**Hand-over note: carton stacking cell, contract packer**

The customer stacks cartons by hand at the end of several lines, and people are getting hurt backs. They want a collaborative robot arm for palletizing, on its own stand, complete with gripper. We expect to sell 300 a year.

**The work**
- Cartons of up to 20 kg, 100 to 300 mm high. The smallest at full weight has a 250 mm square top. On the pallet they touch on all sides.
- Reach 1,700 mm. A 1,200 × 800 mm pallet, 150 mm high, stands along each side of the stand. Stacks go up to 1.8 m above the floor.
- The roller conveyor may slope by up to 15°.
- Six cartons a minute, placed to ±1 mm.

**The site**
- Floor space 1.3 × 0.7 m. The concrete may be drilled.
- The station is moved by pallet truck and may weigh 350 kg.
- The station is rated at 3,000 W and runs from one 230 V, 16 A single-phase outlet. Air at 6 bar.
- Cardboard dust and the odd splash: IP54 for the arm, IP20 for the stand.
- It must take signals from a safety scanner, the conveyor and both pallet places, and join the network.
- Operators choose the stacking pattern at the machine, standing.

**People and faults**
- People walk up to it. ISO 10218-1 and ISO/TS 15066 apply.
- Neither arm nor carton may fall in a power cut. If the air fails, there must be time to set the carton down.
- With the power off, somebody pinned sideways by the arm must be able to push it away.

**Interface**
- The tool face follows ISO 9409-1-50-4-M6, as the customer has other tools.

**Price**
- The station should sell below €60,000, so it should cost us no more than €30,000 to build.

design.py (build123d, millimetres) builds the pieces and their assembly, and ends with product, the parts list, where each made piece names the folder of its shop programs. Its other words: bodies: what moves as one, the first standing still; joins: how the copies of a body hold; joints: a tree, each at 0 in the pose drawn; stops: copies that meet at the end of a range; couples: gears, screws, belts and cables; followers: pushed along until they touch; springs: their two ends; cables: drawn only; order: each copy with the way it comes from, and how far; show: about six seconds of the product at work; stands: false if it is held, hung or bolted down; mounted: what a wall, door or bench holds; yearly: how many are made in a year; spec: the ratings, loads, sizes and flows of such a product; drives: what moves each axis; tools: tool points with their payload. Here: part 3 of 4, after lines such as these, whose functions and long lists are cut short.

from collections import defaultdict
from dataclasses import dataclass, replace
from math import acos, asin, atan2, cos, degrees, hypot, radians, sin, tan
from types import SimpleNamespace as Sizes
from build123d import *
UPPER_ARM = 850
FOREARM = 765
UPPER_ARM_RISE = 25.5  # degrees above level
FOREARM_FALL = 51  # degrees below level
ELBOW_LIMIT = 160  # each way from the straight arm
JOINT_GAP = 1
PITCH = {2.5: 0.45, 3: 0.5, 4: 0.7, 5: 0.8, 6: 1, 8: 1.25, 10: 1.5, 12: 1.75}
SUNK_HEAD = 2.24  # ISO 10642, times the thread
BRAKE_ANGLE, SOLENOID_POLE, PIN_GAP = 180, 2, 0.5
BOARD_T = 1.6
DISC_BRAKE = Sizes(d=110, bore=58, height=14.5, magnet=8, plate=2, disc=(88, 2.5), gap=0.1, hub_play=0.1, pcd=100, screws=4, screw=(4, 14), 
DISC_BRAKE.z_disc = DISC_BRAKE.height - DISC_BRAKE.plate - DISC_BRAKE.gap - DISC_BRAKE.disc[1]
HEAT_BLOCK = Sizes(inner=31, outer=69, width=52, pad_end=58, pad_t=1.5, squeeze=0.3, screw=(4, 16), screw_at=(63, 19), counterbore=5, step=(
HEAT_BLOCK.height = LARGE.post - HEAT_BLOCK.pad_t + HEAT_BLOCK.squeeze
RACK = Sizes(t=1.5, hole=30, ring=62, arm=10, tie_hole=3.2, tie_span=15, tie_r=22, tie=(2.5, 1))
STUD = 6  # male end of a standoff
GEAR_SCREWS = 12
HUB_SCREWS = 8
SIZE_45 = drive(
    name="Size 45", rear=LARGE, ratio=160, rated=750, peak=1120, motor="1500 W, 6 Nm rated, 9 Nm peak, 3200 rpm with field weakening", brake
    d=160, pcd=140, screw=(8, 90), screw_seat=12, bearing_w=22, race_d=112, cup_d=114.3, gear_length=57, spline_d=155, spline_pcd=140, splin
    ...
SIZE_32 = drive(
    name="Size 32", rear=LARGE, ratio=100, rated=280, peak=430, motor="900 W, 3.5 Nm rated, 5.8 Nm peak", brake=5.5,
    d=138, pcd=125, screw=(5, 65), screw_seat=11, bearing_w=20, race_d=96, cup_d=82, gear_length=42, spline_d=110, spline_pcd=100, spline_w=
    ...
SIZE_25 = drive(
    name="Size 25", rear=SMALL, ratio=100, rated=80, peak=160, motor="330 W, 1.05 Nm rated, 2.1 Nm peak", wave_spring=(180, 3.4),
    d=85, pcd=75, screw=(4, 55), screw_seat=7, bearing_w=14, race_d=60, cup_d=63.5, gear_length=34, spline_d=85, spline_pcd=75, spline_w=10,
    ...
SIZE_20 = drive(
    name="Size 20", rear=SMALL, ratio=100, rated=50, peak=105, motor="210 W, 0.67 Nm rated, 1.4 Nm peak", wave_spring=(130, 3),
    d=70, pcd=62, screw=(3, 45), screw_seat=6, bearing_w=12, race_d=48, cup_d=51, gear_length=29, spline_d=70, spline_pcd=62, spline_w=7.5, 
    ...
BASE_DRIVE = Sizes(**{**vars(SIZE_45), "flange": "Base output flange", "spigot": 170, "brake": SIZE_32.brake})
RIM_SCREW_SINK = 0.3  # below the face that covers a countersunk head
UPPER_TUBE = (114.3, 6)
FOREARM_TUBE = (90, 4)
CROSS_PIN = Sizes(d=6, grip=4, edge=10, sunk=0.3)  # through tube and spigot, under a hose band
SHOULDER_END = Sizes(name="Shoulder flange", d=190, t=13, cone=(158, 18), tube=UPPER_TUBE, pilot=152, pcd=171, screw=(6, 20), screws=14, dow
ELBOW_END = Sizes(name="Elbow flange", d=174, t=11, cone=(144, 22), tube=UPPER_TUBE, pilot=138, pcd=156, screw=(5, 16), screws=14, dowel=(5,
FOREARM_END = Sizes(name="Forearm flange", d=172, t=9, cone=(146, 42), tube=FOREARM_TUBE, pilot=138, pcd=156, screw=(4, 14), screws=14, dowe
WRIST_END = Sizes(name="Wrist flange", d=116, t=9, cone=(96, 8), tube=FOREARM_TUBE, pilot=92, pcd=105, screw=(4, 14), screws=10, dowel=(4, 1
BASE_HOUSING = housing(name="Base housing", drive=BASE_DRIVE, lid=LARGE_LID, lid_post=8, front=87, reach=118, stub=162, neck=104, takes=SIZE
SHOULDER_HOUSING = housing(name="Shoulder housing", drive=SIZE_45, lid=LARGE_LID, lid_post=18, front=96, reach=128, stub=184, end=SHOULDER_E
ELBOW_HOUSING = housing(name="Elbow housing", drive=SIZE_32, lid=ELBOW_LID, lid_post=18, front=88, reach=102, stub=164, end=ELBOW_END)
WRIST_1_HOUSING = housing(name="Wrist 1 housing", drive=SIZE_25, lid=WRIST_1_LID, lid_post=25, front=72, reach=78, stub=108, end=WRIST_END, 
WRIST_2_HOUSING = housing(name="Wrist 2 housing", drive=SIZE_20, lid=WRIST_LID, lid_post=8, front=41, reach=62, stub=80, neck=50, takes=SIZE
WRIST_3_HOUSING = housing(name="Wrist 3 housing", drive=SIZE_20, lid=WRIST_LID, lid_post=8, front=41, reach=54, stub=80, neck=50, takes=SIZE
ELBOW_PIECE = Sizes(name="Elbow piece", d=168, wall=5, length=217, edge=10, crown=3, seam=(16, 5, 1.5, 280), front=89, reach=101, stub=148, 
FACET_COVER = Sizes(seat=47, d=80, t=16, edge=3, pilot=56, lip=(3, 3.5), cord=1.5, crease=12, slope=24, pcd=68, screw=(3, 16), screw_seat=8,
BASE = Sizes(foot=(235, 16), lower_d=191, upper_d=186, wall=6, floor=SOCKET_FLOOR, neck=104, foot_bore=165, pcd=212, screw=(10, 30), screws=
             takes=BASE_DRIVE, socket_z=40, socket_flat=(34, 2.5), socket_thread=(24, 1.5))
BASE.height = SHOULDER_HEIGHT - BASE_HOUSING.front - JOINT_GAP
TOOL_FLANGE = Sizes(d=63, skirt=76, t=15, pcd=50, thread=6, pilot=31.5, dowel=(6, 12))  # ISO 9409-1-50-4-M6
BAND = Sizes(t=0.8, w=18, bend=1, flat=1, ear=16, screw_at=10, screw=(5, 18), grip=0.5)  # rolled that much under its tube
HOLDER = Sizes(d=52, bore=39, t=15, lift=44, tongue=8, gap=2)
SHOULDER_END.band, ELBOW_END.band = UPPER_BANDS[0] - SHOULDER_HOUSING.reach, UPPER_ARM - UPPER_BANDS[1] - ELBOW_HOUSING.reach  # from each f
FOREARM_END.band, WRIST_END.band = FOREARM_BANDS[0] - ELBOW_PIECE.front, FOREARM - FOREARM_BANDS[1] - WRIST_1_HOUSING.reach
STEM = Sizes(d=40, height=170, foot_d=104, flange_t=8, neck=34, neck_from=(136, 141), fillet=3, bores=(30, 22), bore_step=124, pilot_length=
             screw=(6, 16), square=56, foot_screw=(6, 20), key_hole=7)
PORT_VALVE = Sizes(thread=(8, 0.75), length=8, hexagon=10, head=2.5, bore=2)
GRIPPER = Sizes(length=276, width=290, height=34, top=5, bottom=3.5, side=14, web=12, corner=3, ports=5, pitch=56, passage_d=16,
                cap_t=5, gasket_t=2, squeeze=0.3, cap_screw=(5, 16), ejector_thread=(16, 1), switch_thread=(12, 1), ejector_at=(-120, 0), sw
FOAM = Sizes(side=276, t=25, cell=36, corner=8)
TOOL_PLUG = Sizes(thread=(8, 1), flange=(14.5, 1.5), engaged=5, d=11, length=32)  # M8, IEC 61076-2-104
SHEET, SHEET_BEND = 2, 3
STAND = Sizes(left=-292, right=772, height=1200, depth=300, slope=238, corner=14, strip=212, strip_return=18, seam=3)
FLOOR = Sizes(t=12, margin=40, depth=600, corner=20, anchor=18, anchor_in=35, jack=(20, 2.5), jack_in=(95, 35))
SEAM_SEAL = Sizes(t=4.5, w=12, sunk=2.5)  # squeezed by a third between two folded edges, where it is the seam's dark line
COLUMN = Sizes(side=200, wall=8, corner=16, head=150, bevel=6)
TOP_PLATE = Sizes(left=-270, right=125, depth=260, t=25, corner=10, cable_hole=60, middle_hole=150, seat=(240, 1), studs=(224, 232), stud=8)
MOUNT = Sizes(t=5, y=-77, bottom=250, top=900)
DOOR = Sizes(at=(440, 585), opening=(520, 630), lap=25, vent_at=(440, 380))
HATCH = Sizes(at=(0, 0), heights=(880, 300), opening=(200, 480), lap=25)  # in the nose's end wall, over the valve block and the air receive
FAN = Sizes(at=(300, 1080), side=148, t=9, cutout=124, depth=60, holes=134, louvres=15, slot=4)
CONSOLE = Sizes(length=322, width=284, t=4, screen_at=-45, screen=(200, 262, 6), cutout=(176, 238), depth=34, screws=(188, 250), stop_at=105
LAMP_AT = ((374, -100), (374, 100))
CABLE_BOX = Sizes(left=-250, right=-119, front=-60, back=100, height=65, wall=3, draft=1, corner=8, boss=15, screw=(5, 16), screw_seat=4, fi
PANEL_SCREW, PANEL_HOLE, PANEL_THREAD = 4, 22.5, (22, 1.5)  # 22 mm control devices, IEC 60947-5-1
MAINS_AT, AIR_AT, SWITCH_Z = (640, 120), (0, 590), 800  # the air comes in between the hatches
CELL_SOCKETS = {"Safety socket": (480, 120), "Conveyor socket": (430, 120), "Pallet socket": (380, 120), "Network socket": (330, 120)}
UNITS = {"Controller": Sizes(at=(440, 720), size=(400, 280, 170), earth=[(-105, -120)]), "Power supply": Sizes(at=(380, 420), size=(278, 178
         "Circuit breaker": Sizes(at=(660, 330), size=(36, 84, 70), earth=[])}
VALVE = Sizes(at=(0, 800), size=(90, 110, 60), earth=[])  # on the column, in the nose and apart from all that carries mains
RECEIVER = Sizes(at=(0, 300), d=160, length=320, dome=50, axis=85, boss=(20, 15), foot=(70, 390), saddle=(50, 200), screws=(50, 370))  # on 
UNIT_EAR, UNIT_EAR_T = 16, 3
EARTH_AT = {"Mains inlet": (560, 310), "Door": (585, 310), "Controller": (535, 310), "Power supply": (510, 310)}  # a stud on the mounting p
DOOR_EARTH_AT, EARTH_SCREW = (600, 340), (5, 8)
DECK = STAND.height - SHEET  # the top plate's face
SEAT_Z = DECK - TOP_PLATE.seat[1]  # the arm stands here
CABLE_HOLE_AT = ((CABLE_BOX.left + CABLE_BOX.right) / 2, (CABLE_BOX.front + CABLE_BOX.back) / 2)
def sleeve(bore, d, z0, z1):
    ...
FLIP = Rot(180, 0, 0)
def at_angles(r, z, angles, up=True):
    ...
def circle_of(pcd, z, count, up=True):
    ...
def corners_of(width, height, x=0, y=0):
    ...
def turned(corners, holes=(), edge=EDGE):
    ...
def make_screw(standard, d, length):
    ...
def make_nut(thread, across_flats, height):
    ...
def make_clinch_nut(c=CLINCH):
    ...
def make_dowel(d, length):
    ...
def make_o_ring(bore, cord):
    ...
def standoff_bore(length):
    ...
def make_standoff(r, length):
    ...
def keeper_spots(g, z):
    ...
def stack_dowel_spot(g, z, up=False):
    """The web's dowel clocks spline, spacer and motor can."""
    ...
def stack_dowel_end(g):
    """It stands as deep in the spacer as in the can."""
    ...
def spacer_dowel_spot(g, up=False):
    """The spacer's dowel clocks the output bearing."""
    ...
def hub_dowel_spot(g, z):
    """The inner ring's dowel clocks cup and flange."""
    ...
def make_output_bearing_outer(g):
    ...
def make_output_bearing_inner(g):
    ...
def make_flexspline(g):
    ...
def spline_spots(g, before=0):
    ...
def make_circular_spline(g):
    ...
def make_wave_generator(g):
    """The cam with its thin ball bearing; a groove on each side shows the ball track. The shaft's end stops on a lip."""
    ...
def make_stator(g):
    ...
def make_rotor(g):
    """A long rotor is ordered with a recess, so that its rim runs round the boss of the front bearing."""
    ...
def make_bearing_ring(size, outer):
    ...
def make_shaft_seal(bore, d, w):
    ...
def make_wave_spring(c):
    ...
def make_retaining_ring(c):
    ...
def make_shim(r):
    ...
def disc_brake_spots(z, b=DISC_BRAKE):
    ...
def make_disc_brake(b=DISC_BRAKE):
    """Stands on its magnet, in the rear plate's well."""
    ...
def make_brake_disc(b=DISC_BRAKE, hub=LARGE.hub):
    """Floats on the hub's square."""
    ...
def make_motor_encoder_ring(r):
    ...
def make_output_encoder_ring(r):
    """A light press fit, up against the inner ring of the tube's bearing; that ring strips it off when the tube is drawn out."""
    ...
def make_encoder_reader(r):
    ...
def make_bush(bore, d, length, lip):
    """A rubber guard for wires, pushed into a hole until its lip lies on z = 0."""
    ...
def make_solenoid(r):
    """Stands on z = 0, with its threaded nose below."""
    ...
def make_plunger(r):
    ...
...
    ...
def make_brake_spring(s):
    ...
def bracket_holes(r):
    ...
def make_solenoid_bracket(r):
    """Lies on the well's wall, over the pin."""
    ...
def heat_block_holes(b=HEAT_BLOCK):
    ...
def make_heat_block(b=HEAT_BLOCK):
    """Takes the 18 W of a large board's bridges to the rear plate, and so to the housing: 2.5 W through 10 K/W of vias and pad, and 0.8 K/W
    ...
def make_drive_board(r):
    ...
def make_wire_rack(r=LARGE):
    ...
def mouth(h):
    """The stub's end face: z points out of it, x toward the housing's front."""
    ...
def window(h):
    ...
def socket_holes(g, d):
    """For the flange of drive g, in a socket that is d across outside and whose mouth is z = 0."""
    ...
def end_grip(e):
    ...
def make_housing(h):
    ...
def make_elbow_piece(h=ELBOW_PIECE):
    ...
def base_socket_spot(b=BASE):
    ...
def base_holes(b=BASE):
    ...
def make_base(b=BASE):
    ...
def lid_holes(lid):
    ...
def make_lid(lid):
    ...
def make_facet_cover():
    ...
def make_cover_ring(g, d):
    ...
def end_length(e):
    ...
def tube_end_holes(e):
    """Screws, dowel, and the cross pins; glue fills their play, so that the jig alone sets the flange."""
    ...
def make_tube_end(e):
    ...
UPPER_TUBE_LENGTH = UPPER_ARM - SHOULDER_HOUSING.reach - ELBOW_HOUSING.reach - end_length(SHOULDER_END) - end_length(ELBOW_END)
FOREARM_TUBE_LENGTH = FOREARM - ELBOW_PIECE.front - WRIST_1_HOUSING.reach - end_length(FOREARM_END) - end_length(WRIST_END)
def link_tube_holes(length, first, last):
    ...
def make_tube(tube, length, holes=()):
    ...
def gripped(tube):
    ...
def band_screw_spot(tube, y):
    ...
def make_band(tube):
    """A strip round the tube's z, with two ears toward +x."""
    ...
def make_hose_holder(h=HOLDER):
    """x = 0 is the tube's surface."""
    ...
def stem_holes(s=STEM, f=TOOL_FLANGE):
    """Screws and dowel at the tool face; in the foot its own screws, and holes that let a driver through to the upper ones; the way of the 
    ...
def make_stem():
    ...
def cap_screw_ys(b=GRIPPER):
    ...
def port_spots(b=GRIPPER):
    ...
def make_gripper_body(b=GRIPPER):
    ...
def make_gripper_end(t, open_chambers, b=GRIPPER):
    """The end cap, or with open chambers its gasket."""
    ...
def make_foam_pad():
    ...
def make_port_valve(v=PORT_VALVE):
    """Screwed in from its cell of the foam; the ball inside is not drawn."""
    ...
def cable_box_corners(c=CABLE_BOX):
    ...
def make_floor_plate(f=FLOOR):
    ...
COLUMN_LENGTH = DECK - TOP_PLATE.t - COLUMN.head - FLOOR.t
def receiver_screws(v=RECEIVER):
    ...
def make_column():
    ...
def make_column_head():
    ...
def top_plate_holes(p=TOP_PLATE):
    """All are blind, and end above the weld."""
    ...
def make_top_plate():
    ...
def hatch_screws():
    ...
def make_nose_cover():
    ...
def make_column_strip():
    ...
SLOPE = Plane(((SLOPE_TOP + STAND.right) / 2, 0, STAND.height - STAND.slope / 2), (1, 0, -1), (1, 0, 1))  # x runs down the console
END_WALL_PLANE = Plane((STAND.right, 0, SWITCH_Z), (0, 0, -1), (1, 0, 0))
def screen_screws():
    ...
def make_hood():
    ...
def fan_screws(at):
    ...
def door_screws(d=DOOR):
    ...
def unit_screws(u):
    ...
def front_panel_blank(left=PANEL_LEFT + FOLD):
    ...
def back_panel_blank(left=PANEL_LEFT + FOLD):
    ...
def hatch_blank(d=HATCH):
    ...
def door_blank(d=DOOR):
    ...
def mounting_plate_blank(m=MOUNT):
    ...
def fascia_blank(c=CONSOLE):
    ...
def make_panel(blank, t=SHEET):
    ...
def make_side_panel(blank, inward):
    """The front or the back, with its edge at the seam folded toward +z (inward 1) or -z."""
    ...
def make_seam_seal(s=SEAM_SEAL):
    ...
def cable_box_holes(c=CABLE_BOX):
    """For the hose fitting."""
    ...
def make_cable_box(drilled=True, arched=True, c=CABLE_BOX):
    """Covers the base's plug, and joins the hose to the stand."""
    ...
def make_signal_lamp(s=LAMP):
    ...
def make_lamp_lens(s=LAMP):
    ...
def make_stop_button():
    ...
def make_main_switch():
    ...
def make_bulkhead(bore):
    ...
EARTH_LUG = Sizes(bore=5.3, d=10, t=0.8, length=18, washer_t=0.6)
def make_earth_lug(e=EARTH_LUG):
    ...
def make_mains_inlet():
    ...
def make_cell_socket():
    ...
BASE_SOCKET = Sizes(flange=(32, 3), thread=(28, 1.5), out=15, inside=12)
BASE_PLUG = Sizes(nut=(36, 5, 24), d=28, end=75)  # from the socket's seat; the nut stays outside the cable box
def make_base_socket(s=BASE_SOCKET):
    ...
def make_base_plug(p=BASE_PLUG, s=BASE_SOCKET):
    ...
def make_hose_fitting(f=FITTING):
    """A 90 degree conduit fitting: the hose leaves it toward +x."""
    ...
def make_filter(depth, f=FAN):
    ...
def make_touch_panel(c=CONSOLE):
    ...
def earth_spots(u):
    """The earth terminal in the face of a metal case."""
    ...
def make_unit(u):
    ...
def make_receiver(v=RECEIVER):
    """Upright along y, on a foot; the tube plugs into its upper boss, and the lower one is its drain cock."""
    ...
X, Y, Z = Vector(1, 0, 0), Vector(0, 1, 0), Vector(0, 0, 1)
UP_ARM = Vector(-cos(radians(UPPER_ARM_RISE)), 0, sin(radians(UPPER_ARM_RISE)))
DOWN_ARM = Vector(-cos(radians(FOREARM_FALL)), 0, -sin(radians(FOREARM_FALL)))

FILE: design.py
SILVER, BLACK, WHITE = "#a9adb1 paint", "#17181a paint", "#e9eaea paint"
ALUMINIUM, CASTING, STEEL, SHEET_STEEL = "aluminium 6061-T6", "aluminium A356", "mild steel S235", "steel DC01"

pieces, shapes, places, bodies = {}, {}, defaultdict(list), defaultdict(list, stand=[])
joins, joints, couples, followers, stops, springs, drives, cables, order = ([] for _ in range(9))


def frame(origin, x, z):
    return Plane(origin, x, z).location


def point(at, x=0, y=0, z=0):
    return (at * Pos(x, y, z)).position


def way(at, x=0, y=0, z=1):
    return (point(at, x, y, z) - at.position).normalized()


def made(name, shape, material, finish="aluminium", **more):
    pieces[name], shapes[name] = {"folder": name.lower().replace(" ", "_"), "material": material, "finish": finish, **more}, shape
    return name


def bought(name, shape, sold_as, **more):
    pieces[name], shapes[name] = {"bought": sold_as, **more}, shape
    return name


def thread(male, d, start, end, pitch=None):
    return {"male": male, "d": d, "pitch": pitch or PITCH[d], "from": start, "to": end}


def screw(size, standard="ISO4762"):
    """Cap screws are of class 12.9 and countersunk ones of 10.9; on the arm they go in with medium threadlocker."""
    kind = {"ISO4762": "Cap screw", "ISO7380": "Button screw", "ISO10642": "Countersunk screw"}[standard]
    return bought(f"{kind} M{size[0]}x{size[1]}", lambda: make_screw(standard, *size), f"{standard} M{size[0]}x{size[1]}", finish="stainless steel" if standard == "ISO7380" else "blackened steel")


def sealing_screw(d, length):
    return bought(f"Sealing screw M{d}x{length}", lambda: make_screw("ISO10642", d, length), f"countersunk sealing screw M{d} x {length} with an NBR ring under its head",
                  material="stainless steel 304", finish="stainless steel", threads=[thread(True, d, (0, 0, -(SUNK_HEAD - 1) * d / 2), (0, 0, -length))])


def dowel(size):
    return bought(f"Dowel {size[0]}x{size[1]}", lambda: make_dowel(*size), f"ISO2338 {size[0]}x{size[1]}")


def o_ring(seat, cord):
    return bought(f"O-ring {seat - 1}x{cord}", lambda: make_o_ring(seat - 0.1 - 0.2 * cord, cord), f"O-ring {seat - 1} x {cord} NBR", material="rubber NBR", finish="black rubber")


def standoff(r, length):
    d = r.post_thread
    return bought(f"Standoff M{d}x{length}", lambda: make_standoff(r, length), f"hexagon standoff M{d} x {length}, male-female", material="brass C360", finish="nickel",
                  threads=[thread(True, d, (0, 0, 0), (0, 0, -STUD)), thread(False, d, (0, 0, length), (0, 0, length - standoff_bore(length)))])


def place(piece, body, *spots):
    names = [f"{piece}-{len(places[piece]) + k + 1}" for k in range(len(spots))]
    places[piece] += spots
    bodies[body] += names
    return names


def step(steps, names, come=None, travel=60, **how):
    steps.append({"put": names, **({"from": come, "travel": travel} if come else {}), **how})


def fit(steps, piece, body, spot, come=None, travel=60, join=None, **how):
    """Places one copy, puts it in the order and joins it: join = (other copy, how)."""
    name, = place(piece, body, spot)
    step(steps, [name], come, travel, **how)
    if join:
        joins.append([name, *join])
    return name


def drive_in(steps, piece, body, spots, travel=40):
    """Screws or standoffs, each along its own axis; those that are parallel go in one step."""
    names = place(piece, body, *spots)
    parallel = all((way(s) - way(spots[0])).length < 1e-6 for s in spots)
    for some, spot in [(names, spots[0])] if parallel else [([n], s) for n, s in zip(names, spots)]:
        step(steps, some, way(spot), travel)
    return names


def drive_from_side(piece, body, spots, axis, travel):
    """Screws round a tube: each comes from the side, and then goes in along its own axis."""
    for name, spot in zip(place(piece, body, *spots), spots):
        across = spot.position - axis.position
        step(order, [name], path=[way(spot) * travel, (across - way(axis) * across.dot(way(axis))).normalized() * 40])


def on(at, spots, sunk=0):
    return [at * s * Pos(0, 0, -sunk) for s in spots]


def group(steps, name, inner, come, travel):
    order.append({"group": name, "steps": inner})
    step(steps, ["@" + name], come, travel)


def press_dowel(steps, size, body, spot, holder, depth=None):
    return fit(steps, dowel(size), body, spot * Pos(0, 0, -(depth or size[1] / 2)), way(spot), size[1] + 4, (holder, "press"))


def socket_dowels(steps, g, d, body, at, holder):
    for spot in socket_holes(g, d)[1].spots:
        press_dowel(steps, g.dowel, body, at * spot, holder)


def ball_bearing(steps, name, kind, size, carriers, at, come):
    """Gives its outer and its inner ring, each on the body that carries it."""
    rings = [place(bought(f"{name} {side} ring", lambda side=side: make_bearing_ring(size, side == "outer"), "ball bearing {} {} x {} x {}".format(kind, *size),
                          material="bearing steel 100Cr6", finish="steel"), carrier, at)[0] for side, carrier in zip(("outer", "inner"), carriers)]
    step(steps, rings, come, 70)
    return rings


def shaft_seal(name, size):
    return bought(name, lambda: make_shaft_seal(*size), "radial shaft seal {} x {} x {}".format(*size), material="rubber NBR", finish="black rubber")


def connector(r, p, half, shape):
    return bought(f"{r.name} {p.name} {half}", shape, f"keyed blind-mate {half}, {p.rating}, 60 V", material="PA6", finish="yellow plastic")

def build_clutch(name, g, top):
    """A wrist's catch plate between its friction washers, under a wave spring whose force the shim sets."""
    r, c, rear, rotor_body, steps = g.rear, g.rear.clutch, way(top), f"{name} rotor", []
    stack = lambda piece, z, body=rotor_body: fit(steps, piece, body, top * Pos(0, 0, z), rear, 25)
    lining = made(f"{r.name} friction washer", lambda: make_clutch_ring(r.hub, c.lining), "phenolic laminate", "#6b4a2b plastic")
    ring = made(f"{r.name} pressure ring", lambda: make_clutch_ring(r.hub, c.ring_t, keyed=True), "stainless steel 304", "stainless steel")
    hub = fit(steps, made(f"{r.name} clutch hub", lambda: make_clutch_hub(r), "steel C45", "steel"), rotor_body, top)
    stack(lining, r.hub.flange[1])
    catch = stack(made(f"{r.name} catch plate", lambda: make_catch_plate(r), "wear steel 450 HB", "steel"), c.z_catch, f"{name} catch plate")
    washer = stack(lining, c.z_ring - c.lining)
    stack(ring, c.z_ring)
    stack(bought(f"{g.name} wave spring", lambda: make_wave_spring(c), "wave spring washer {} x {} x {}, {} N at {} mm, free height {}".format(*c.wave, g.wave_spring[0], c.wave_height, g.wave_spring[1]),
                 material="spring steel", finish="blackened steel", flexible=True), c.z_wave)
    stack(bought("Clutch shim", lambda: make_shim(r), f"shim ring DIN 988 {r.hub.sleeve} x {c.shim[0]}, 0.1 to 1 thick, picked for the slip torque", material="spring steel", finish="steel"), c.z_shim)
    stack(ring, c.z_clip - c.ring_t)
    fit(steps, bought(f"{r.name} retaining ring", lambda: make_retaining_ring(c), f"spiral retaining ring for a {r.hub.sleeve} mm shaft", material="spring steel", finish="blackened steel", flexible=True),
        rotor_body, top * Pos(0, 0, c.z_clip), in_place="wound")
    # The clutch slips when the pin catches a running rotor, or when the braked wrist is forced off a person
    joints.append({"name": f"{name} clutch", "type": "hinge", "on": rotor_body, "moves": f"{name} catch plate", "at": point(top, z=c.z_catch), "axis": rear, "holds_by": [washer, catch]})
    return steps, hub


def build_motor(name, g, at, body):
    """Stator, rotor, bearings, brake hub and wave generator, built in their can. The rotor still turns freely."""
    r, rear, rotor_body, top = g.rear, way(at), f"{name} rotor", at * Pos(0, 0, g.z_plate)
    motor = f"frameless motor {g.stator[0]} x {g.stator[2]}, 48 V, {g.motor}"
    steps, spindle = [], []

    def bearing(z, come):
        outer, inner = ball_bearing(spindle, f"{r.name} bearing", r.bearing_type, r.bearing, (body, rotor_body), at * Pos(0, 0, z), come)
        joins.append([inner, shaft, "press"])
        return outer

    can = fit(steps, made(f"{g.name} motor can", lambda: make_motor_can(g), ALUMINIUM), body, at)
    fit(steps, shaft_seal(f"{r.name} shaft seal", r.seal), body, at * Pos(0, 0, g.z_gear), -rear, 20, (can, "press"))
    stator = fit(steps, bought(f"{g.name} stator", lambda: make_stator(g), motor, material="electrical steel M270-35A", finish="copper", grams=g.grams["stator"]), body, at, rear, 60, (can, "glue"))
    shaft = fit(spindle, made(f"{g.name} rotor shaft", lambda: make_rotor_shaft(g), "alloy steel 42CrMo4", "steel"), rotor_body, at)
    rotor = fit(spindle, bought(f"{g.name} rotor", lambda: make_rotor(g), motor, material=STEEL, finish="nickel", grams=g.grams["rotor"]), rotor_body, at, rear, 70, (shaft, "glue"))
    joins.append([bearing(g.z_bearing, -rear), can, "glue"])
    bearing(g.z_rear_bearing, rear)
    group(steps, f"{name} spindle", spindle, rear, 100)
    if r.clutch:
        spring_at = top * Rot(0, 0, BRAKE_ANGLE) * Pos(r.spring.pocket_r, 0, -r.plate_rim - r.spring.fitted)
        spring = fit(steps, made(f"{r.name} brake spring", lambda: make_brake_spring(r.spring), "stainless steel 304", "stainless steel"), body, spring_at, rear, 20)
        springs.append({"copy": spring, "from": [body, point(spring_at)], "to": [f"{name} brake pin", point(spring_at, z=r.spring.fitted)]})
    plate = fit(steps, made(f"{r.name} rear plate", lambda: make_rear_plate(r), ALUMINIUM), body, top, rear, 40)
    drive_in(steps, screw(r.plate_screw), body, on(top, rear_plate_holes(r)[0].spots))
    for p in r.plugs:
        outward = top * Rot(0, 0, p.angle)
        fit(steps, connector(r, p, "socket", lambda p=p: make_socket(p, r.guard + r.plate_rim)), body, outward * Pos(p.r, 0, r.guard), way(outward, 1, 0, 0), 20, (plate, "glue"))
    joints.append({"name": f"{name} rotor", "type": "hinge", "on": body, "moves": rotor_body, "at": point(at, z=g.z_stator), "axis": rear})
    if r.clutch:
        clutch, hub = build_clutch(name, g, top)
        group(steps, f"{name} clutch", clutch, rear, 30)
    else:
        hub = fit(steps, made("Brake hub", make_brake_hub, "steel C45", "steel"), rotor_body, top, rear, 30)
    joins.append([hub, shaft, "press"])
    cam = fit(steps, bought(f"{g.name} wave generator", lambda: make_wave_generator(g), gear_set(g), material="bearing steel 100Cr6", finish="steel", grams=g.grams["cam"]),
              rotor_body, at, -rear, 40, (shaft, "press"))
    fit(steps, shaft_seal(f"{r.name} tube seal", r.tube_seal), rotor_body, at * Pos(0, 0, g.z_cam - r.tube_seal[2]), -rear, 20, (cam, "press"))
    return steps, [stator, rotor], cam, can, hub


def fit_disc_brake(steps, name, g, top, body):
    """The brake in its well, and the heat block that reaches over it."""
    d, b, rear = DISC_BRAKE, HEAT_BLOCK, way(top)
    sold_as = f"spring-applied disc brake {d.d} x {d.height}, {g.brake} Nm at least, 1500 J a stop, shut in 60 ms, 48 V 20 W, held at half the voltage"
    brake, = place(bought(f"Brake {g.brake} Nm", make_disc_brake, sold_as, material=STEEL, finish="zinc steel", grams=d.grams[0]), body, top)
    disc, = place(bought(f"Brake disc {g.brake} Nm", make_brake_disc, sold_as, material="phenolic laminate", finish="#6b4a2b plastic", grams=d.grams[1]), f"{name} rotor", top)
    step(steps, [brake, disc], rear, 70)
    drive_in(steps, screw(d.screw), body, on(top, disc_brake_spots(d.magnet)), 70)
    block_at = top * Rot(0, 0, g.rear.plugs[0].angle) * Pos(0, 0, g.rear.guard)
    block = fit(steps, made("Heat block", make_heat_block, ALUMINIUM), body, block_at, rear, 70)
    drive_in(steps, screw(b.screw), body, on(block_at, heat_block_holes()[0].spots, b.counterbore), 70)
    fit(steps, bought("Gap pad", make_gap_pad, f"self-adhesive insulating thermal gap pad {b.pad_t} mm, 5 W/mK", material="silicone", finish="grey rubber"),
        body, block_at * Pos(0, 0, b.height), rear, 70, (block, "glue"))


def fit_pin_brake(steps, name, r, top, body, can):
    """A wrist's pin on its spring, and the solenoid over it."""
    rear, brake, brake_body = way(top), top * Rot(0, 0, BRAKE_ANGLE), f"{name} brake pin"
    coil = f"push solenoid {r.solenoid[0]} x {r.solenoid[1]}, 48 V, {r.brake_ohms} ohm, {r.solenoid_force} N at {r.stroke:g} mm for 0.1 s, then held at a fifth of the current"
    pin = fit(steps, made(f"{r.name} brake pin", lambda: make_brake_pin(r), "alloy steel 42CrMo4", "steel"), brake_body, brake * Pos(r.pin_r, 0, 0), rear, 70)
    wall = brake * Pos(0, 0, r.guard)
    fit(steps, made(f"{r.name} solenoid bracket", lambda: make_solenoid_bracket(r), ALUMINIUM), body, wall, rear, 70)
    drive_in(steps, screw(r.bracket_screw), body, on(wall, bracket_holes(r)[0].spots), 70)
    coil_at, nose = wall * Pos(r.pin_r, 0, r.bracket[3]), thread(True, r.solenoid_nose[0], (0, 0, 0), (0, 0, -r.bracket[3]), r.solenoid_nose[1])
    solenoid, = place(bought(f"{r.name} solenoid", lambda: make_solenoid(r), coil, material=STEEL, finish="#23409a plastic", threads=[nose]), body, coil_at)
    plunger, = place(bought(f"{r.name} solenoid plunger", lambda: make_plunger(r), coil, material=STEEL, finish="steel"), f"{name} plunger", coil_at)
    step(steps, [solenoid, plunger], rear, 70)
    # The brake is drawn released. Without current the spring lifts the pin between the teeth of the catch plate. To release it, the motor first takes the load off the pin.
    joints.append({"name": f"{name} brake", "type": "slide", "on": body, "moves": brake_body, "at": point(brake, r.pin_r), "axis": rear, "range": [0, r.stroke]})
    stops.extend([{"joint": f"{name} brake", "at": 0, "between": [pin, can]}, {"joint": f"{name} brake", "at": r.stroke, "between": [pin, solenoid]}])
    joints.append({"name": f"{name} solenoid", "type": "slide", "on": body, "moves": f"{name} plunger", "at": point(coil_at), "axis": rear, "range": [0, r.stroke],
                   "holds_by": [plunger, solenoid]})
    stops.extend({"joint": f"{name} solenoid", "at": end, "between": [plunger, solenoid]} for end in (0, r.stroke))
    followers.append({"joint": f"{name} brake", "between": [pin, plunger], "toward": 1})


def gear_set(g):
    return f"strain wave reducer, cup component set, {g.name.lower()}, {g.ratio}:1"


def fit_spline(steps, name, g, at, body):
    """Circular spline and spacer, from the front. An inset spline comes screwed to its spacer."""
    rear, aside = way(at), []
    threads = {"threads": [thread(False, g.spline_screw[0], point(s), point(s, z=-g.spline_w)) for s in spline_spots(g)]} if g.inset else {}
    spline = bought(f"{g.name} circular spline", lambda: make_circular_spline(g), gear_set(g), material="ductile iron", finish="steel", grams=g.grams["spline"], **threads)
    spacer = fit(aside, made(f"{g.name} gear spacer", lambda: make_gear_spacer(g), ALUMINIUM), body, at)
    press_dowel(aside, g.spacer_dowel, body, at * spacer_dowel_spot(g)[0], spacer)
    if g.inset:
        fit(aside, spline, body, at, rear, 30)
        drive_in(aside, screw(g.spline_screw), body, on(at, spline_spots(g, g.rib[1])), 50)
    else:
        fit(steps, spline, body, at, -rear, 90)
    group(steps, f"{name} spacer", aside, -rear, 70)


def build_output(g, at, body, out, out_body):
    """Output bearing and cup, pressed onto the cable tube."""
    rear, steps, roller = way(at), [], f"crossed roller bearing {g.hub_pilot} x {g.d} x {g.bearing_w}, sealed, ordered to drawing"
    tube = fit(steps, made(f"{g.name} cable tube", lambda: make_cable_tube(g), ALUMINIUM), out_body, out)
    cup_threads = [thread(False, g.hub_screw[0], point(s), point(s, z=-g.boss[1])) for s in circle_of(g.hub_pcd, g.bearing_w, HUB_SCREWS, up=False)]
    cup = fit(steps, bought(f"{g.name} flexspline", lambda: make_flexspline(g), gear_set(g), material="alloy steel 42CrMo4", finish="steel", grams=g.grams["cup"], threads=cup_threads),
              out_body, out, -rear, 100, (tube, "press"))
    outer, = place(bought(f"{g.name} output bearing outer ring", lambda: make_output_bearing_outer(g), roller, material="bearing steel 100Cr6", finish="steel", grams=g.grams["outer"]), body, at)
    inner, = place(bought(f"{g.name} output bearing inner ring", lambda: make_output_bearing_inner(g), roller, material="bearing steel 100Cr6", finish="steel", grams=g.grams["inner"]), out_body, out)
    step(steps, [outer, inner], -rear, 40)
    joins.append([inner, tube, "press"])
    press_dowel(steps, g.hub_dowel, out_body, out * hub_dowel_spot(g, 0)[0], inner, (g.hub_dowel[1] + g.bearing_w) / 2)
    return steps, tube, cup


def build_joint(name, h, at, body, out, out_body, limits, speed, tool=False):
    """One joint module, with its housing at `at` on body and its output at `out` on out_body. Flange sealant shuts the faces from the can to the output bearing, and the hub screws' threads."""
    g, r, rear, top = h.drive, h.drive.rear, way(at), at * Pos(0, 0, h.drive.z_plate)
    steps, card = [], []
    shell = fit(steps, made(h.name, lambda: make_housing(h), CASTING, SILVER), body, at)
    if h.takes:
        socket_dowels(steps, h.takes, h.stub, body, at * mouth(h), shell)
    fit(steps, dowel(g.stack_dowel), body, at * stack_dowel_spot(g, stack_dowel_end(g), up=True)[0], -rear, 110, (shell, "press"))
    # The greased cup slides into its spline while it is still round. The wave generator goes in last, with the motor, and the rotor is turned slowly as it enters.
    # An even drag over one turn of the rotor shows that the teeth mesh on centre; the cable tube's bearing and the brake follow after that.
    fit_spline(steps, name, g, at, body)
    output, tube, cup = build_output(g, at, body, out, out_body)
    group(steps, f"{name} output", output, -rear, 190)
    drive_in(steps, screw(g.keeper), body, on(at, keeper_spots(g, g.keeper_seat)), 110)
    motor, by, cam, can, hub = build_motor(name, g, at, body)
    group(steps, f"{name} motor", motor, rear, 200)
    drive_in(steps, screw(g.screw), body, on(at, circle_of(g.pcd, g.screw_seat, GEAR_SCREWS, up=False)), 110)
    outer, _ = ball_bearing(steps, f"{r.name} tube bearing", r.tube_bearing_type, r.tube_bearing, (f"{name} rotor", out_body), top * Pos(0, 0, r.z_tube_bearing), rear)
    joins.append([outer, hub, "press"])
    if r.clutch:
        fit_pin_brake(steps, name, r, top, body, can)
    else:
        fit_disc_brake(steps, name, g, top, body)
    fit(steps, bought(f"{r.name} motor encoder ring", lambda: make_motor_encoder_ring(r), f"magnetic encoder ring {r.motor_ring[1]} mm, motor side, 17 bit", material=STEEL, finish="dark grey plastic"),
        f"{name} rotor", top, rear, 70, (hub, "glue"))
    flange = fit(steps, made("Tool flange", make_tool_flange, "aluminium 7075-T6") if tool else made(g.flange, lambda: make_output_flange(g), "aluminium 7075-T6"), out_body, out, -rear, 30)
    drive_in(steps, screw(g.hub_screw), out_body, on(out, hub_holes(g)[0].spots), 60)
    bore, tube_mouth = r.tube[0] - 2 * r.tube[1], out * Pos(0, 0, -g.hub_t) * FLIP
    if tool:
        (d, pitch), face = TOOL_PLUG.thread, TOOL_PLUG.flange[1]
        fit(steps, bought("Tool socket", make_tool_socket, "M8 socket, 3 poles, IP67, with leads", material="brass C360", finish="nickel",
                          threads=[thread(False, d, (0, 0, face), (0, 0, face - TOOL_PLUG.engaged - 1), pitch)]), out_body, tube_mouth, -rear, 30, (tube, "glue"))
    else:
        fit(steps, bought(f"{r.name} wire guard", lambda: make_bush(r.guard_bore, bore, 8, 1), f"slit cable grommet for a {bore:g} mm hole", material="rubber NBR", finish="black rubber"),
            out_body, tube_mouth, -rear, 30, (tube, "press"))
    fit(steps, bought(f"{r.name} output encoder ring", lambda: make_output_encoder_ring(r), f"magnetic encoder ring {r.output_ring_d} mm, output side, 19 bit", material=STEEL, finish="dark grey plastic"),
        out_body, out * Pos(0, 0, g.z_plate), rear, 70, (tube, "press"))
    posts = lambda z: on(at, circle_of(2 * r.post_r, z, r.posts))
    drive_in(steps, standoff(r, r.post), body, posts(g.z_plate + r.guard), 70)
    board = fit(card, made(f"{r.name} drive board", lambda: make_drive_board(r), "FR4", "black plastic"), body, at * Pos(0, 0, g.z_board))
    fit(card, bought(f"{r.name} encoder reader", lambda: make_encoder_reader(r), f"dual absolute encoder read head {r.motor_ring[1] + 2} mm, 3.3 V, SPI", material="FR4", finish="green plastic"),
        body, top, -rear, 20, (board, "solder"))
    for p in r.plugs:
        fit(card, connector(r, p, "plug", lambda p=p: make_plug(p, r.post)), body, top * Rot(0, 0, p.angle) * Pos(p.r, 0, r.guard), -rear, 20, (board, "solder"))
    if not r.rack_lift:
        fit(card, bought("Board grommet", lambda: make_bush(r.board_hole - 4, r.board_hole, BOARD_T, 1), f"slit cable grommet for a {r.board_hole} mm hole", material="rubber NBR", finish="black rubber"),
            body, at * Pos(0, 0, g.z_board + BOARD_T), rear, 10, (board, "press"))
    group(steps, f"{name} board", card, rear, 70)
    if r.rack_lift:
        drive_in(steps, standoff(r, r.rack_lift), body, posts(g.z_board + BOARD_T), 50)
        rack_at = at * Pos(0, 0, h.z_lid_post - RACK.t)
        rack = fit(steps, made("Wire rack", make_wire_rack, "aluminium 5052-H32"), body, rack_at, rear, 40)
        fit(steps, bought("Cable tie", make_cable_tie, "cable tie 2.5 x 100", material="PA6", finish="black plastic"), body, rack_at * Rot(0, 0, r.socket_angles[0]) * Pos(RACK.tie_r, 0),
            join=(rack, "tie"), in_place="tied")
    drive_in(steps, standoff(r, h.lid_post), body, posts(h.z_lid_post), 60)
    on_housing = name in ("J1", "J2")  # these two carry their housing on their output
    # The range is the joint's own. The controller keeps the arm off its stand and itself, and J1 and J6 within the half turn each way that the hose allows.
    joints.append({"name": name, "type": "hinge", "on": out_body if on_housing else body, "moves": body if on_housing else out_body, "at": point(at, z=h.front), "axis": rear, "range": limits})
    couples.append({"follows": f"{name} rotor", "drive": name, "ratio": g.ratio if on_housing else -g.ratio, "between": [cam, cup], "unit": True})
    drives.append({"joint": name, "by": by, "rated": g.rated, "peak": g.peak, "speed": speed, "brake": True})
    return Sizes(name=name, h=h, at=at, body=body, out=out, out_body=out_body, steps=steps, shell=shell, flange=flange, tube_mouth=tube_mouth)


def close_lid(j):
    lid, seam, rear = j.h.lid, j.at * Pos(0, 0, j.h.length), way(j.at)
    fit(order, o_ring(lid.d - round(2 * lid.wall), lid.cord), j.body, seam * Pos(0, 0, -0.7 * lid.cord), rear, 40)
    fit(order, made(lid.name, lambda: make_lid(lid), ALUMINIUM, SILVER), j.body, seam, rear, 40)
    drive_in(order, sealing_screw(*lid.screw), j.body, on(seam, lid_holes(lid)[0].spots), 20)


def close_socket(name, g, d, length, at, body, holder):
    """Screws round a socket whose mouth is at `at`, and the rubber ring stretched over them."""
    # The ring is closed: it is slipped on before the joint and slid over the screws afterwards
    drive_in(order, screw((g.rim_thread, length), "ISO10642"), body, on(at, socket_holes(g, d)[0].spots, RIM_SCREW_SINK), length + 5)
    fit(order, made(name, lambda: make_cover_ring(g, d), "rubber EPDM", "#9a9ea2 rubber"), body, at, in_place="opened")


def build_link(name, body, tube, length, ends):
    """A tube bonded with epoxy between two finished end flanges, and cross-pinned. It cures in a jig that holds both flanges by face, pilot and dowel."""
    steps, (first, root), (last, tip) = [], *ends
    tube_at, holes = root * Pos(0, 0, end_length(first)), link_tube_holes(length, first, last)
    near = fit(steps, made(first.name, lambda: make_tube_end(first), ALUMINIUM, BLACK), body, root)
    pipe = fit(steps, made(name, lambda: make_tube(tube, length, holes), ALUMINIUM, BLACK), body, tube_at, way(root), 80, (near, "glue"))
    far = fit(steps, made(last.name, lambda: make_tube_end(last), ALUMINIUM, BLACK), body, tip, way(root), 80, (pipe, "glue"))
    for (e, at), flange in zip(ends, (near, far)):
        press_dowel(steps, e.dowel, body, at * tube_end_holes(e)[1].spots[0], flange)
    pin = (CROSS_PIN.d, tube[1] + CROSS_PIN.grip)
    for spot in holes[0].spots:
        press_dowel(steps, pin, body, tube_at * spot, pipe, pin[1] + CROSS_PIN.sunk)
    group(order, name, steps, way(root), 40)
    bolt_end(first, root, body)
    return pipe


def bolt_end(e, at, body):
    drive_from_side(screw(e.screw), body, on(at, circle_of(e.pcd, end_grip(e), e.screws)), at, e.screw[1] + 8)


def hose_holder(name, tube, pipe, body, centre, along, up):
    at, tube = frame(centre, up, along), gripped(tube)
    band = fit(order, made(name, lambda: make_band(tube), "stainless steel 304", "stainless steel", flexible=True), body, at, join=(pipe, "clamp"), in_place="opened")
    fit(order, made("Hose holder", make_hose_holder, "acetal (POM)", "black plastic"), body, at * Pos(tube[0] / 2, 0, 0), up, 30)
    ear = HOLDER.tongue / 2 + BAND.t
    drive_in(order, screw(BAND.screw), body, [at * band_screw_spot(tube, -ear) * FLIP], 25)
    drive_in(order, bought("Lock nut M5", lambda: make_nut(5, 8, 6.2), "ISO7040 M5"), body, [at * band_screw_spot(tube, ear)], 15)
    return [body, centre + up * (tube[0] / 2 + HOLDER.lift), along]


# ---------------------------------------------------------------- the stand: a welded column under a welded skin
FRONT = frame((0, SHEET - STAND.depth / 2, 0), X, -Y)  # panels: their x and y are the product's x and z
BACK = frame((0, STAND.depth / 2, 0), X, -Y)
MOUNT_FACE = frame((0, MOUNT.y + MOUNT.t, 0), X, -Y)
NOSE_FACE, COLUMN_FACE = frame((STAND.left, 0, 0), -Y, -X), frame((-COLUMN.side / 2, 0, 0), -Y, -X)
CONSOLE_FACE = SLOPE.location * Pos(0, 0, CONSOLE.t)


def behind(face, x, z, lift=0):
    """A spot on the far side of an upright panel, its z toward +y."""
    return face * Pos(x, z, -lift) * Rot(0, 180, 0)


def with_nuts(steps, piece, at, spots):
    """A sheet, and the clinch nuts that are pressed into its inner face before it is coated."""
    sheet = fit(steps, piece, "stand", at)
    joins.extend([nut, sheet, "press"] for nut in drive_in(steps, bought("Clinch nut M4", make_clinch_nut, "CLINCH M4"), "stand", spots, 10))
    return sheet


def skin(piece, at, come, travel, nuts=()):
    if not nuts:
        return fit(order, piece, "stand", at, come, travel, (floor_plate, "weld"))
    steps = []
    sheet = with_nuts(steps, piece, at, nuts)
    group(order, piece.lower(), steps, come, travel)
    joins.append([sheet, floor_plate, "weld"])
    return sheet


def earth_point(steps, at, travel):
    """A lug on a lock washer, which bites through the coat."""
    e, lug = EARTH_LUG, at * Pos(0, 0, EARTH_LUG.washer_t)
    fit(steps, bought("Earth lock washer", lambda: turned(sleeve(e.bore, e.d, 0, e.washer_t)), "serrated lock washer DIN 6798 A 5.3", material="spring steel", finish="zinc steel"), "stand", at, way(at), travel)
    fit(steps, bought("Earth lug", make_earth_lug, "crimp ring terminal M5, 2.5 mm2", material="copper", finish="nickel"), "stand", lug, way(at), travel)
    return lug


floor_plate = fit(order, made("Floor plate", make_floor_plate, STEEL, WHITE), "stand", Location())
column = fit(order, made("Column", make_column, STEEL, WHITE), "stand", Pos(0, 0, FLOOR.t), Z, 60, (floor_plate, "weld"))
head_steps = []
column_head = fit(head_steps, made("Column head", make_column_head, STEEL, WHITE), "stand", Pos(0, 0, FLOOR.t + COLUMN_LENGTH))
top_plate = fit(head_steps, made("Top plate", make_top_plate, STEEL, WHITE), "stand", Pos(0, 0, DECK - TOP_PLATE.t), Z, 60, (column_head, "weld"))
group(order, "column head", head_steps, Z, 60)
joins.append([column_head, column, "weld"])
mounting_plate = fit(order, made("Mounting plate", lambda: make_panel(mounting_plate_blank, MOUNT.t), STEEL, WHITE), "stand", MOUNT_FACE, X, 60, (column, "weld"))
hood = skin(made("Hood", make_hood, SHEET_STEEL, WHITE), Location(), Z + X, 60, [SLOPE.location * Pos(x, y, -SHEET) * FLIP for x, y in screen_screws()])
joins += [[hood, top_plate, "weld"], [hood, mounting_plate, "weld"]]  # the hood is only tacked to the top plate's corners, 55 mm and more from the arm's seat
for sheet in [skin(made("Nose cover", make_nose_cover, SHEET_STEEL, WHITE), Pos(STAND.left, 0, FLOOR.t) * Rot(0, 0, -90), -X, 250, [NOSE_FACE * Pos(x, z, -SHEET) * FLIP for x, z in hatch_screws()]),
              skin(made("Column strip", make_column_strip, SHEET_STEEL, WHITE), Pos(0, -STAND.depth / 2, FLOOR.t), -Y, 250),
              skin("Column strip", Pos(0, STAND.depth / 2, FLOOR.t) * Rot(0, 0, 180), Y, 250),
              skin(made("Front panel", lambda: make_side_panel(front_panel_blank, -1), SHEET_STEEL, WHITE), FRONT, -Y, 250, [FRONT * Pos(x, z) * FLIP for x, z in fan_screws(FAN.at)]),
              skin(made("Back panel", lambda: make_side_panel(back_panel_blank, 1), SHEET_STEEL, WHITE), BACK, Y, 250, [BACK * Pos(x, z, SHEET) for x, z in door_screws()])]:
    joins.append([sheet, hood, "weld"])
for spot in on(Pos(0, 0, DECK - TOP_PLATE.t), top_plate_holes()[1].spots):
    press_dowel(order, BASE.dowel, "stand", spot, top_plate)
# The skins are welded with spacers in the seams; after the coat a sponge strip is glued into each
seam_seal = bought("Seam seal", make_seam_seal, f"closed-cell EPDM sponge strip {SEAM_SEAL.t} x {SEAM_SEAL.w}, from the roll", material="foam", finish="black foam")
for strip, outward in (("Column strip-1", -Y), ("Column strip-2", Y)):
    for side in (-X, X):
        middle = side * (STAND.strip + STAND.seam) / 2 + outward * (STAND.depth / 2 - SEAM_SEAL.sunk - SEAM_SEAL.w / 2)
        fit(order, seam_seal, "stand", Pos(middle + Z * FLOOR.t), outward, 20, (strip, "glue"))

fit(order, bought("Deck grommet", lambda: make_bush(TOP_PLATE.cable_hole - 10, TOP_PLATE.cable_hole, TOP_PLATE.t + SHEET, 4), "cable sleeve for a 60 mm hole", material="rubber NBR", finish="black rubber"),
    "stand", Pos(*CABLE_HOLE_AT, STAND.height), Z, 30, (top_plate, "press"))

panel_screw = screw((PANEL_SCREW, 8), "ISO7380")
panel_nut = bought("Panel nut M22", lambda: make_nut(PANEL_THREAD[0], 27, 5), "lock nut M22 x 1.5", material="PA6", finish="black plastic", threads=[thread(False, PANEL_THREAD[0], (0, 0, 0), (0, 0, 5), PANEL_THREAD[1])])


def panel_device(name, shape, sold_as, finish, grams, at, grip=SHEET, door=behind(BACK, *DOOR.at), lens=None):
    """Its nut comes in by the door or the hatch."""
    shank = thread(True, PANEL_THREAD[0], (0, 0, 0), (0, 0, -14), PANEL_THREAD[1])
    parts = place(bought(name, shape, sold_as, material="PC", finish=finish, grams=grams, threads=[shank]), "stand", at)
    if lens:
        parts += place(bought(f"{name} lens", make_lamp_lens, sold_as, material="PC", finish=lens, grams=grams), "stand", at)
    step(order, parts, way(at), 60)
    fit(order, panel_nut, "stand", at * Pos(0, 0, -grip) * FLIP, path=[way(at) * -55, point(door, z=-100) - point(at, z=-grip - 55), way(door) * 200])
    return at


def vent(name, depth, sold_as, grams, at):
    fit(order, bought(name, lambda: make_filter(depth), sold_as, material="ABS V0", finish="#b9babb plastic", grams=grams), "stand", at, way(at), 80)
    drive_in(order, panel_screw, "stand", on(at, [Pos(x, y, 4) for x, y in fan_screws((0, 0))]), 20)
    return at


fit(order, made("Console fascia", lambda: make_panel(fascia_blank, CONSOLE.t), "aluminium 5052-H32", BLACK), "stand", SLOPE.location, SLOPE.z_dir, 30)
screen = CONSOLE_FACE * Pos(CONSOLE.screen_at, 0)
fit(order, bought("Touch panel", make_touch_panel, "10 inch touch panel 24 V 10 W", material="PC-ABS V0", finish="black plastic", grams=1100), "stand", screen, SLOPE.z_dir, 50)
drive_in(order, screw((PANEL_SCREW, 12), "ISO7380"), "stand", on(screen, [Pos(x, y, CONSOLE.screen[2] - 3) for x, y in corners_of(*CONSOLE.screws)]), 20)
stop_button = panel_device("Stop button", make_stop_button, "emergency stop button 22 mm, two NC contacts, 24 V", "#c0281e plastic", 70, CONSOLE_FACE * Pos(CONSOLE.stop_at, 0), SHEET + CONSOLE.t)
lamps = [panel_device("Signal lamp", make_signal_lamp, "LED dome lamp 22 mm, 24 V 2 W", "black plastic", 30, Pos(x, y, STAND.height), lens="#cdf3dc plastic") for x, y in LAMP_AT]
main_switch = panel_device("Main switch", make_main_switch, "two-pole main switch 22 mm, 230 V 20 A", "#c0281e plastic", 110, END_WALL_PLANE.location)
mains_inlet = panel_device("Mains inlet", make_mains_inlet, "three-pole panel inlet M22, 230 V 16 A", "black plastic", 20, behind(BACK, *MAINS_AT))
air_inlet = panel_device("Air bulkhead", lambda: make_bulkhead(8.2), "push-in bulkhead union M22, 8 mm tube", "nickel", 45, NOSE_FACE * Pos(*AIR_AT), door=NOSE_FACE * Pos(0, HATCH.heights[0]))
cell_sockets = [panel_device(name, make_cell_socket, f"M12 feed-through socket in a 22 mm mount, {use}", "nickel", 35, behind(BACK, *at)) for (name, at), use in zip(
    CELL_SOCKETS.items(), ("12 poles, 24 V: outside stop button and scanner, two channels each", "5 poles, 24 V: carton sensor and conveyor start", "5 poles, 24 V: two pallet sensors", "Ethernet"))]
fan = vent("Filter fan", FAN.depth, "filter fan 148 mm, 24 V 6 W", 550, FRONT * Pos(*FAN.at, SHEET))
unit_at = {}
for unit, sold_as, grams in [("Controller", "robot controller 48 V with braking shunt, 32 A branch breaker, two-channel safety inputs, two two-pole contactors in series for the motor link and the 2 A brake line, RS-485 master, Ethernet and 24 V I/O", 7500),
                             ("Power supply", "power supply 230 V to 48 V 3000 W, with its own fan, fuse and thermal cut-out", 4000),
                             ("Circuit breaker", "two-pole circuit breaker C16 with 30 mA earth-leakage trip, 230 V, on its rail bracket", 260)]:
    unit_at[unit] = behind(MOUNT_FACE, *UNITS[unit].at)
    terminals = [thread(False, EARTH_SCREW[0], point(spot), point(spot, z=-EARTH_SCREW[1])) for spot in earth_spots(UNITS[unit])]
    fit(order, bought(unit, lambda unit=unit: make_unit(UNITS[unit]), sold_as, material="aluminium 5052-H32", finish="grey paint", grams=grams, threads=terminals), "stand", unit_at[unit], Y, 260)
    drive_in(order, screw((5, 8), "ISO7380"), "stand", [behind(MOUNT_FACE, x, z, UNIT_EAR_T) for x, z in unit_screws(UNITS[unit])], 240)
valve = COLUMN_FACE * Pos(*VALVE.at)
fit(order, bought("Vacuum valve", lambda: make_unit(VALVE), "solenoid valve block 24 V 4 W, 6 bar: filter, pressure switch, inlet check valve, receiver port, normally open suction valve, normally closed blow-off valve",
                  material="aluminium 5052-H32", finish="grey paint", grams=800), "stand", valve, -X, 260)
drive_in(order, screw((5, 10), "ISO7380"), "stand", [COLUMN_FACE * Pos(x, z, UNIT_EAR_T) for x, z in unit_screws(VALVE)], 240)
receiver = COLUMN_FACE * Pos(*RECEIVER.at)
fit(order, bought("Air receiver", make_receiver, "air receiver 5 l, 16 bar, with foot, 8 mm push-in port and drain cock", material="stainless steel 304", finish="stainless steel", grams=3600), "stand", receiver, -X, 260)
drive_in(order, screw((5, 10), "ISO7380"), "stand", [COLUMN_FACE * Pos(x, z, UNIT_EAR_T) for x, z in receiver_screws()], 240)
for height in HATCH.heights:
    fit(order, made("Hatch", lambda: make_panel(hatch_blank), SHEET_STEEL, WHITE), "stand", NOSE_FACE * Pos(0, height), -X, 40)
drive_in(order, panel_screw, "stand", [NOSE_FACE * Pos(x, z, SHEET) for x, z in hatch_screws()], 20)

stud_lugs = {name: earth_point(order, behind(MOUNT_FACE, *at), 240) for name, at in EARTH_AT.items()}
case_lugs = {name: earth_point(order, unit_at[name] * spot, 240) for name, u in UNITS.items() for spot in earth_spots(u)}
drive_in(order, bought("Earth screw", lambda: make_screw("ISO7380", *EARTH_SCREW), "ISO7380 M{}x{}".format(*EARTH_SCREW)), "stand",
         on(Location(), [*stud_lugs.values(), *case_lugs.values()], -EARTH_LUG.t), 240)
door_steps = []
with_nuts(door_steps, made("Door", lambda: make_panel(door_blank), SHEET_STEEL, WHITE), BACK * Pos(0, 0, -SHEET), [BACK * Pos(x, z) for x, z in fan_screws(DOOR.vent_at)])
drive_in(door_steps, bought("Door earth screw", lambda: make_screw("ISO7380", 5, 10), "ISO7380 M5x10"), "stand", [behind(BACK, *DOOR_EARTH_AT, SHEET)], 20)
door_lug = earth_point(door_steps, BACK * Pos(*DOOR_EARTH_AT), 20)
drive_in(door_steps, bought("Earth nut", lambda: make_nut(5, 8, 4.7), "ISO4032 M5"), "stand", [door_lug * Pos(0, 0, EARTH_LUG.t)], 20)
group(order, "door", door_steps, Y, 40)
drive_in(order, panel_screw, "stand", [behind(BACK, x, z, SHEET) for x, z in door_screws()], 20)
vent("Exhaust filter", 16, "exhaust filter 148 mm", 150, behind(BACK, *DOOR.vent_at, SHEET))

# ---------------------------------------------------------------- the arm, from the base out
BASE_AT = Pos(0, 0, SEAT_Z)
BASE_MOUTH = BASE_AT * Pos(0, 0, BASE.height)
OUT = Pos(0, 0, JOINT_GAP)  # from a socket's mouth to the module that stands in it
J1_AT = frame(point(BASE_MOUTH * OUT), Y, Z)
J2_AT = frame(point(J1_AT * mouth(BASE_HOUSING) * OUT), UP_ARM, Y)
SHOULDER = point(J2_AT, z=SHOULDER_HOUSING.front)
J3_AT = frame(SHOULDER + UP_ARM * UPPER_ARM - Y * ELBOW_HOUSING.front, -UP_ARM, Y)
ELBOW = point(J3_AT) - Y * (JOINT_GAP + ELBOW_PIECE.reach)
ELBOW_AT = frame(ELBOW + DOWN_ARM * ELBOW_PIECE.front, Y, -DOWN_ARM)
J4_AT = frame(ELBOW + DOWN_ARM * FOREARM - Y * WRIST_1_HOUSING.front, -DOWN_ARM, Y)
J5_AT = frame(point(J4_AT) - Y * (JOINT_GAP + WRIST_2_HOUSING.reach) + X * WRIST_2_HOUSING.front, Y, -X)
J6_AT = frame(point(J5_AT) + X * (JOINT_GAP + WRIST_3_HOUSING.reach) - Z * WRIST_3_HOUSING.front, -X, Z)
TOOL_AT = frame(point(J6_AT, z=-TOOL_FLANGE.t), X, Z)
GRIPPER_AT = TOOL_AT * Pos(0, 0, -STEM.height)
FULL_TURN, LEAN, BEND = [-360, 360], 90 - UPPER_ARM_RISE, UPPER_ARM_RISE + FOREARM_FALL

base = fit(order, made("Base", make_base, CASTING, SILVER), "stand", BASE_AT, Z, 40)
socket_dowels(order, BASE_DRIVE, BASE.upper_d, "stand", BASE_MOUTH, base)
drive_in(order, screw(BASE.screw), "stand", on(BASE_AT, base_holes()[0].spots), 50)
base_socket = BASE_AT * base_socket_spot()
coupling = lambda male, start: thread(male, BASE_SOCKET.thread[0], (0, 0, start), (0, 0, BASE_SOCKET.out), BASE_SOCKET.thread[1])
fit(order, bought("Base socket", make_base_socket, "keyed hybrid socket M24, 48 V 60 A and RS-485", material="zinc", finish="black plastic", grams=60,
                  threads=[thread(True, BASE.socket_thread[0], (0, 0, 0), (0, 0, -BASE_SOCKET.inside), BASE.socket_thread[1]), coupling(True, BASE_SOCKET.flange[1])]), "stand", base_socket, -X, 30)
fit(order, bought("Base plug", make_base_plug, "keyed hybrid plug with an M28 coupling nut, 48 V 60 A and RS-485", material="zinc", finish="black plastic", grams=110,
                  threads=[coupling(False, BASE_PLUG.nut[1])]), "stand", base_socket, -X, 30)
box_steps, fitting = [], Pos(0, 0, STAND.height) * cable_box_holes()[0].spots[0]
fit(box_steps, made("Cable box", make_cable_box, "ABS", "#242426 plastic"), "stand", Pos(0, 0, STAND.height))
fit(box_steps, bought("Hose fitting", make_hose_fitting, "90 degree conduit fitting M40 for 38 mm corrugated hose", material="PA6", finish="black plastic",
                      threads=[thread(True, CABLE_BOX.fitting_hole, (0, 0, 0), (0, 0, -12), 1.5)]), "stand", fitting, way(fitting), 30)
drive_in(box_steps, bought("Fitting nut M40", lambda: make_nut(CABLE_BOX.fitting_hole, 46, 6), "lock nut M40 x 1.5", material="PA6", finish="black plastic",
                           threads=[thread(False, CABLE_BOX.fitting_hole, (0, 0, 0), (0, 0, 6), 1.5)]), "stand", [fitting * Pos(0, 0, -CABLE_BOX.wall) * FLIP], 20)
group(order, "cable box", box_steps, Z, 80)
drive_in(order, screw(CABLE_BOX.screw), "stand", [Pos(x, y, STAND.height + CABLE_BOX.screw_seat) for x, y in cable_box_corners()], 90)

j1 = build_joint("J1", BASE_HOUSING, J1_AT, "shoulder", BASE_MOUTH * OUT, "stand", FULL_TURN, 120)
group(order, "J1", j1.steps, Z, 40)
close_socket("Base cover ring", BASE_DRIVE, BASE.upper_d, BASE.rim_screw, BASE_MOUTH, "stand", base)

j2 = build_joint("J2", SHOULDER_HOUSING, J2_AT, "upper arm", J1_AT * mouth(BASE_HOUSING) * OUT, "shoulder", [LEAN - 360, LEAN + 360], 120)
group(order, "J2", j2.steps, Y, 40)
close_socket("Shoulder cover ring", SIZE_45, BASE_HOUSING.stub, BASE_HOUSING.rim_screw, J1_AT * mouth(BASE_HOUSING), "shoulder", j1.shell)
upper_tube = build_link("Upper arm tube", "upper arm", UPPER_TUBE, UPPER_TUBE_LENGTH, [(SHOULDER_END, J2_AT * mouth(SHOULDER_HOUSING)), (ELBOW_END, J3_AT * mouth(ELBOW_HOUSING))])

j3 = build_joint("J3", ELBOW_HOUSING, J3_AT, "upper arm", ELBOW_AT * mouth(ELBOW_PIECE) * OUT, "forearm", [BEND - ELBOW_LIMIT, BEND + ELBOW_LIMIT], 150)
group(order, "J3", j3.steps, UP_ARM, 40)
bolt_end(ELBOW_END, J3_AT * mouth(ELBOW_HOUSING), "upper arm")
elbow_steps = []
elbow_piece = fit(elbow_steps, made("Elbow piece", make_elbow_piece, CASTING, SILVER), "forearm", ELBOW_AT)
socket_dowels(elbow_steps, SIZE_32, ELBOW_PIECE.stub, "forearm", ELBOW_AT * mouth(ELBOW_PIECE), elbow_piece)
group(order, "elbow piece", elbow_steps, -Y, 40)
close_socket("Elbow cover ring", SIZE_32, ELBOW_PIECE.stub, ELBOW_PIECE.rim_screw, ELBOW_AT * mouth(ELBOW_PIECE), "forearm", elbow_piece)
forearm_tube = build_link("Forearm tube", "forearm", FOREARM_TUBE, FOREARM_TUBE_LENGTH, [(FOREARM_END, ELBOW_AT * FLIP), (WRIST_END, J4_AT * mouth(WRIST_1_HOUSING))])

j4 = build_joint("J4", WRIST_1_HOUSING, J4_AT, "forearm", J5_AT * mouth(WRIST_2_HOUSING) * OUT, "wrist 1", FULL_TURN, 180)
group(order, "J4", j4.steps, DOWN_ARM, 40)
bolt_end(WRIST_END, J4_AT * mouth(WRIST_1_HOUSING), "forearm")

j5 = build_joint("J5", WRIST_2_HOUSING, J5_AT, "wrist 1", J6_AT * mouth(WRIST_3_HOUSING) * OUT, "wrist 2", FULL_TURN, 180)
group(order, "J5", j5.steps, -Y, 40)
close_socket("Wrist 1 cover ring", SIZE_25, WRIST_2_HOUSING.stub, WRIST_2_HOUSING.rim_screw, J5_AT * mouth(WRIST_2_HOUSING), "wrist 1", j5.shell)

j6 = build_joint("J6", WRIST_3_HOUSING, J6_AT, "wrist 2", TOOL_AT * Pos(0, 0, TOOL_FLANGE.t), "tool", FULL_TURN, 180, tool=True)
group(order, "J6", j6.steps, X, 40)
close_socket("Wrist cover ring", SIZE_20, WRIST_3_HOUSING.stub, WRIST_3_HOUSING.rim_screw, J6_AT * mouth(WRIST_3_HOUSING), "wrist 2", j6.shell)

for joint in (j1, j2, j3, j4, j5, j6):
    close_lid(joint)
# The greased O-ring is stretched onto the cover's lip, and goes in with it
cover_steps, cover_at = [], J5_AT * window(WRIST_2_HOUSING)
fit(cover_steps, made("Wrist cover", make_facet_cover, ALUMINIUM, SILVER), "wrist 1", cover_at)
fit(cover_steps, o_ring(FACET_COVER.pilot, FACET_COVER.cord), "wrist 1", cover_at * Pos(0, 0, -0.7 * FACET_COVER.cord), Y, 20)
group(order, "wrist cover", cover_steps, -Y, 20)
drive_in(order, screw(FACET_COVER.screw), "wrist 1", on(cover_at, at_angles(FACET_COVER.pcd / 2, FACET_COVER.screw_seat, FACET_COVER.angles)), 25)

# ---------------------------------------------------------------- the gripper on its stem
tool_plug = j6.tube_mouth * Pos(0, 0, TOOL_PLUG.flange[1])
drive_in(order, bought("Tool plug", make_tool_plug, "M8 plug, 3 poles, on the vacuum switch's lead", material="brass C360", finish="black plastic", grams=10,
                       threads=[thread(True, TOOL_PLUG.thread[0], (0, 0, 0), (0, 0, -TOOL_PLUG.engaged), TOOL_PLUG.thread[1])]), "tool", [tool_plug], 20)
stem_steps, gripper_steps, anchor_steps = [], [], []
stem = fit(stem_steps, made("Stem", make_stem, ALUMINIUM), "tool", GRIPPER_AT)
press_dowel(stem_steps, TOOL_FLANGE.dowel, "tool", GRIPPER_AT * stem_holes()[1].spots[0], stem)
fit(stem_steps, bought("Stem grommet", lambda: make_bush(5, STEM.lead_hole[0], 6, 1.5), "cable grommet for an 8 mm hole", material="rubber NBR", finish="black rubber"),
    "tool", GRIPPER_AT * stem_holes()[-1].spots[0], Y, 15, (stem, "press"))
group(order, "stem", stem_steps, -Z, 40)
drive_from_side(screw(STEM.screw), "tool", on(TOOL_AT, circle_of(TOOL_FLANGE.pcd, -STEM.flange_t, 4, up=False)), TOOL_AT, STEM.screw[1] + 1)
gripper = fit(gripper_steps, made("Gripper body", make_gripper_body, "aluminium 6063-T6"), "tool", GRIPPER_AT)
for side in (X, -X):
    end = frame(point(GRIPPER_AT) + side * GRIPPER.length / 2, Z.cross(side), side)
    fit(gripper_steps, made("Gripper gasket", lambda: make_gripper_end(GRIPPER.gasket_t, True), "rubber NBR", "black rubber"), "tool", end, side, 20)
    cap = end * Pos(0, 0, GRIPPER.gasket_t - GRIPPER.squeeze)
    fit(gripper_steps, made("Gripper end cap", lambda: make_gripper_end(GRIPPER.cap_t, False), "aluminium 5052-H32", "#38393c paint"), "tool", cap, side, 20)
    drive_in(gripper_steps, screw(GRIPPER.cap_screw, "ISO7380"), "tool", [cap * Pos(y, -GRIPPER.height / 2, GRIPPER.cap_t) for y in cap_screw_ys()], 25)
drive_in(gripper_steps, bought("Port valve", make_port_valve, "ball check valve for a suction port, M8 x 0.75 with a sealing coat; shuts at 5 l/min, then leaks 0.3 l/min", material=ALUMINIUM, finish="aluminium", grams=2,
                               threads=[thread(True, PORT_VALVE.thread[0], (0, 0, 0), (0, 0, -PORT_VALVE.length), PORT_VALVE.thread[1])]), "tool", on(GRIPPER_AT, port_spots()), 20)
fit(gripper_steps, made("Foam pad", make_foam_pad, "foam", "#27408f foam"), "tool", GRIPPER_AT * Pos(0, 0, -GRIPPER.height - FOAM.t), -Z, 30, (gripper, "glue"))
port = lambda d, pitch: [thread(True, d, (0, 0, 0), (0, 0, -GRIPPER.top), pitch)]
ejector, vacuum_switch = GRIPPER_AT * Pos(*GRIPPER.ejector_at), GRIPPER_AT * Pos(*GRIPPER.switch_at)
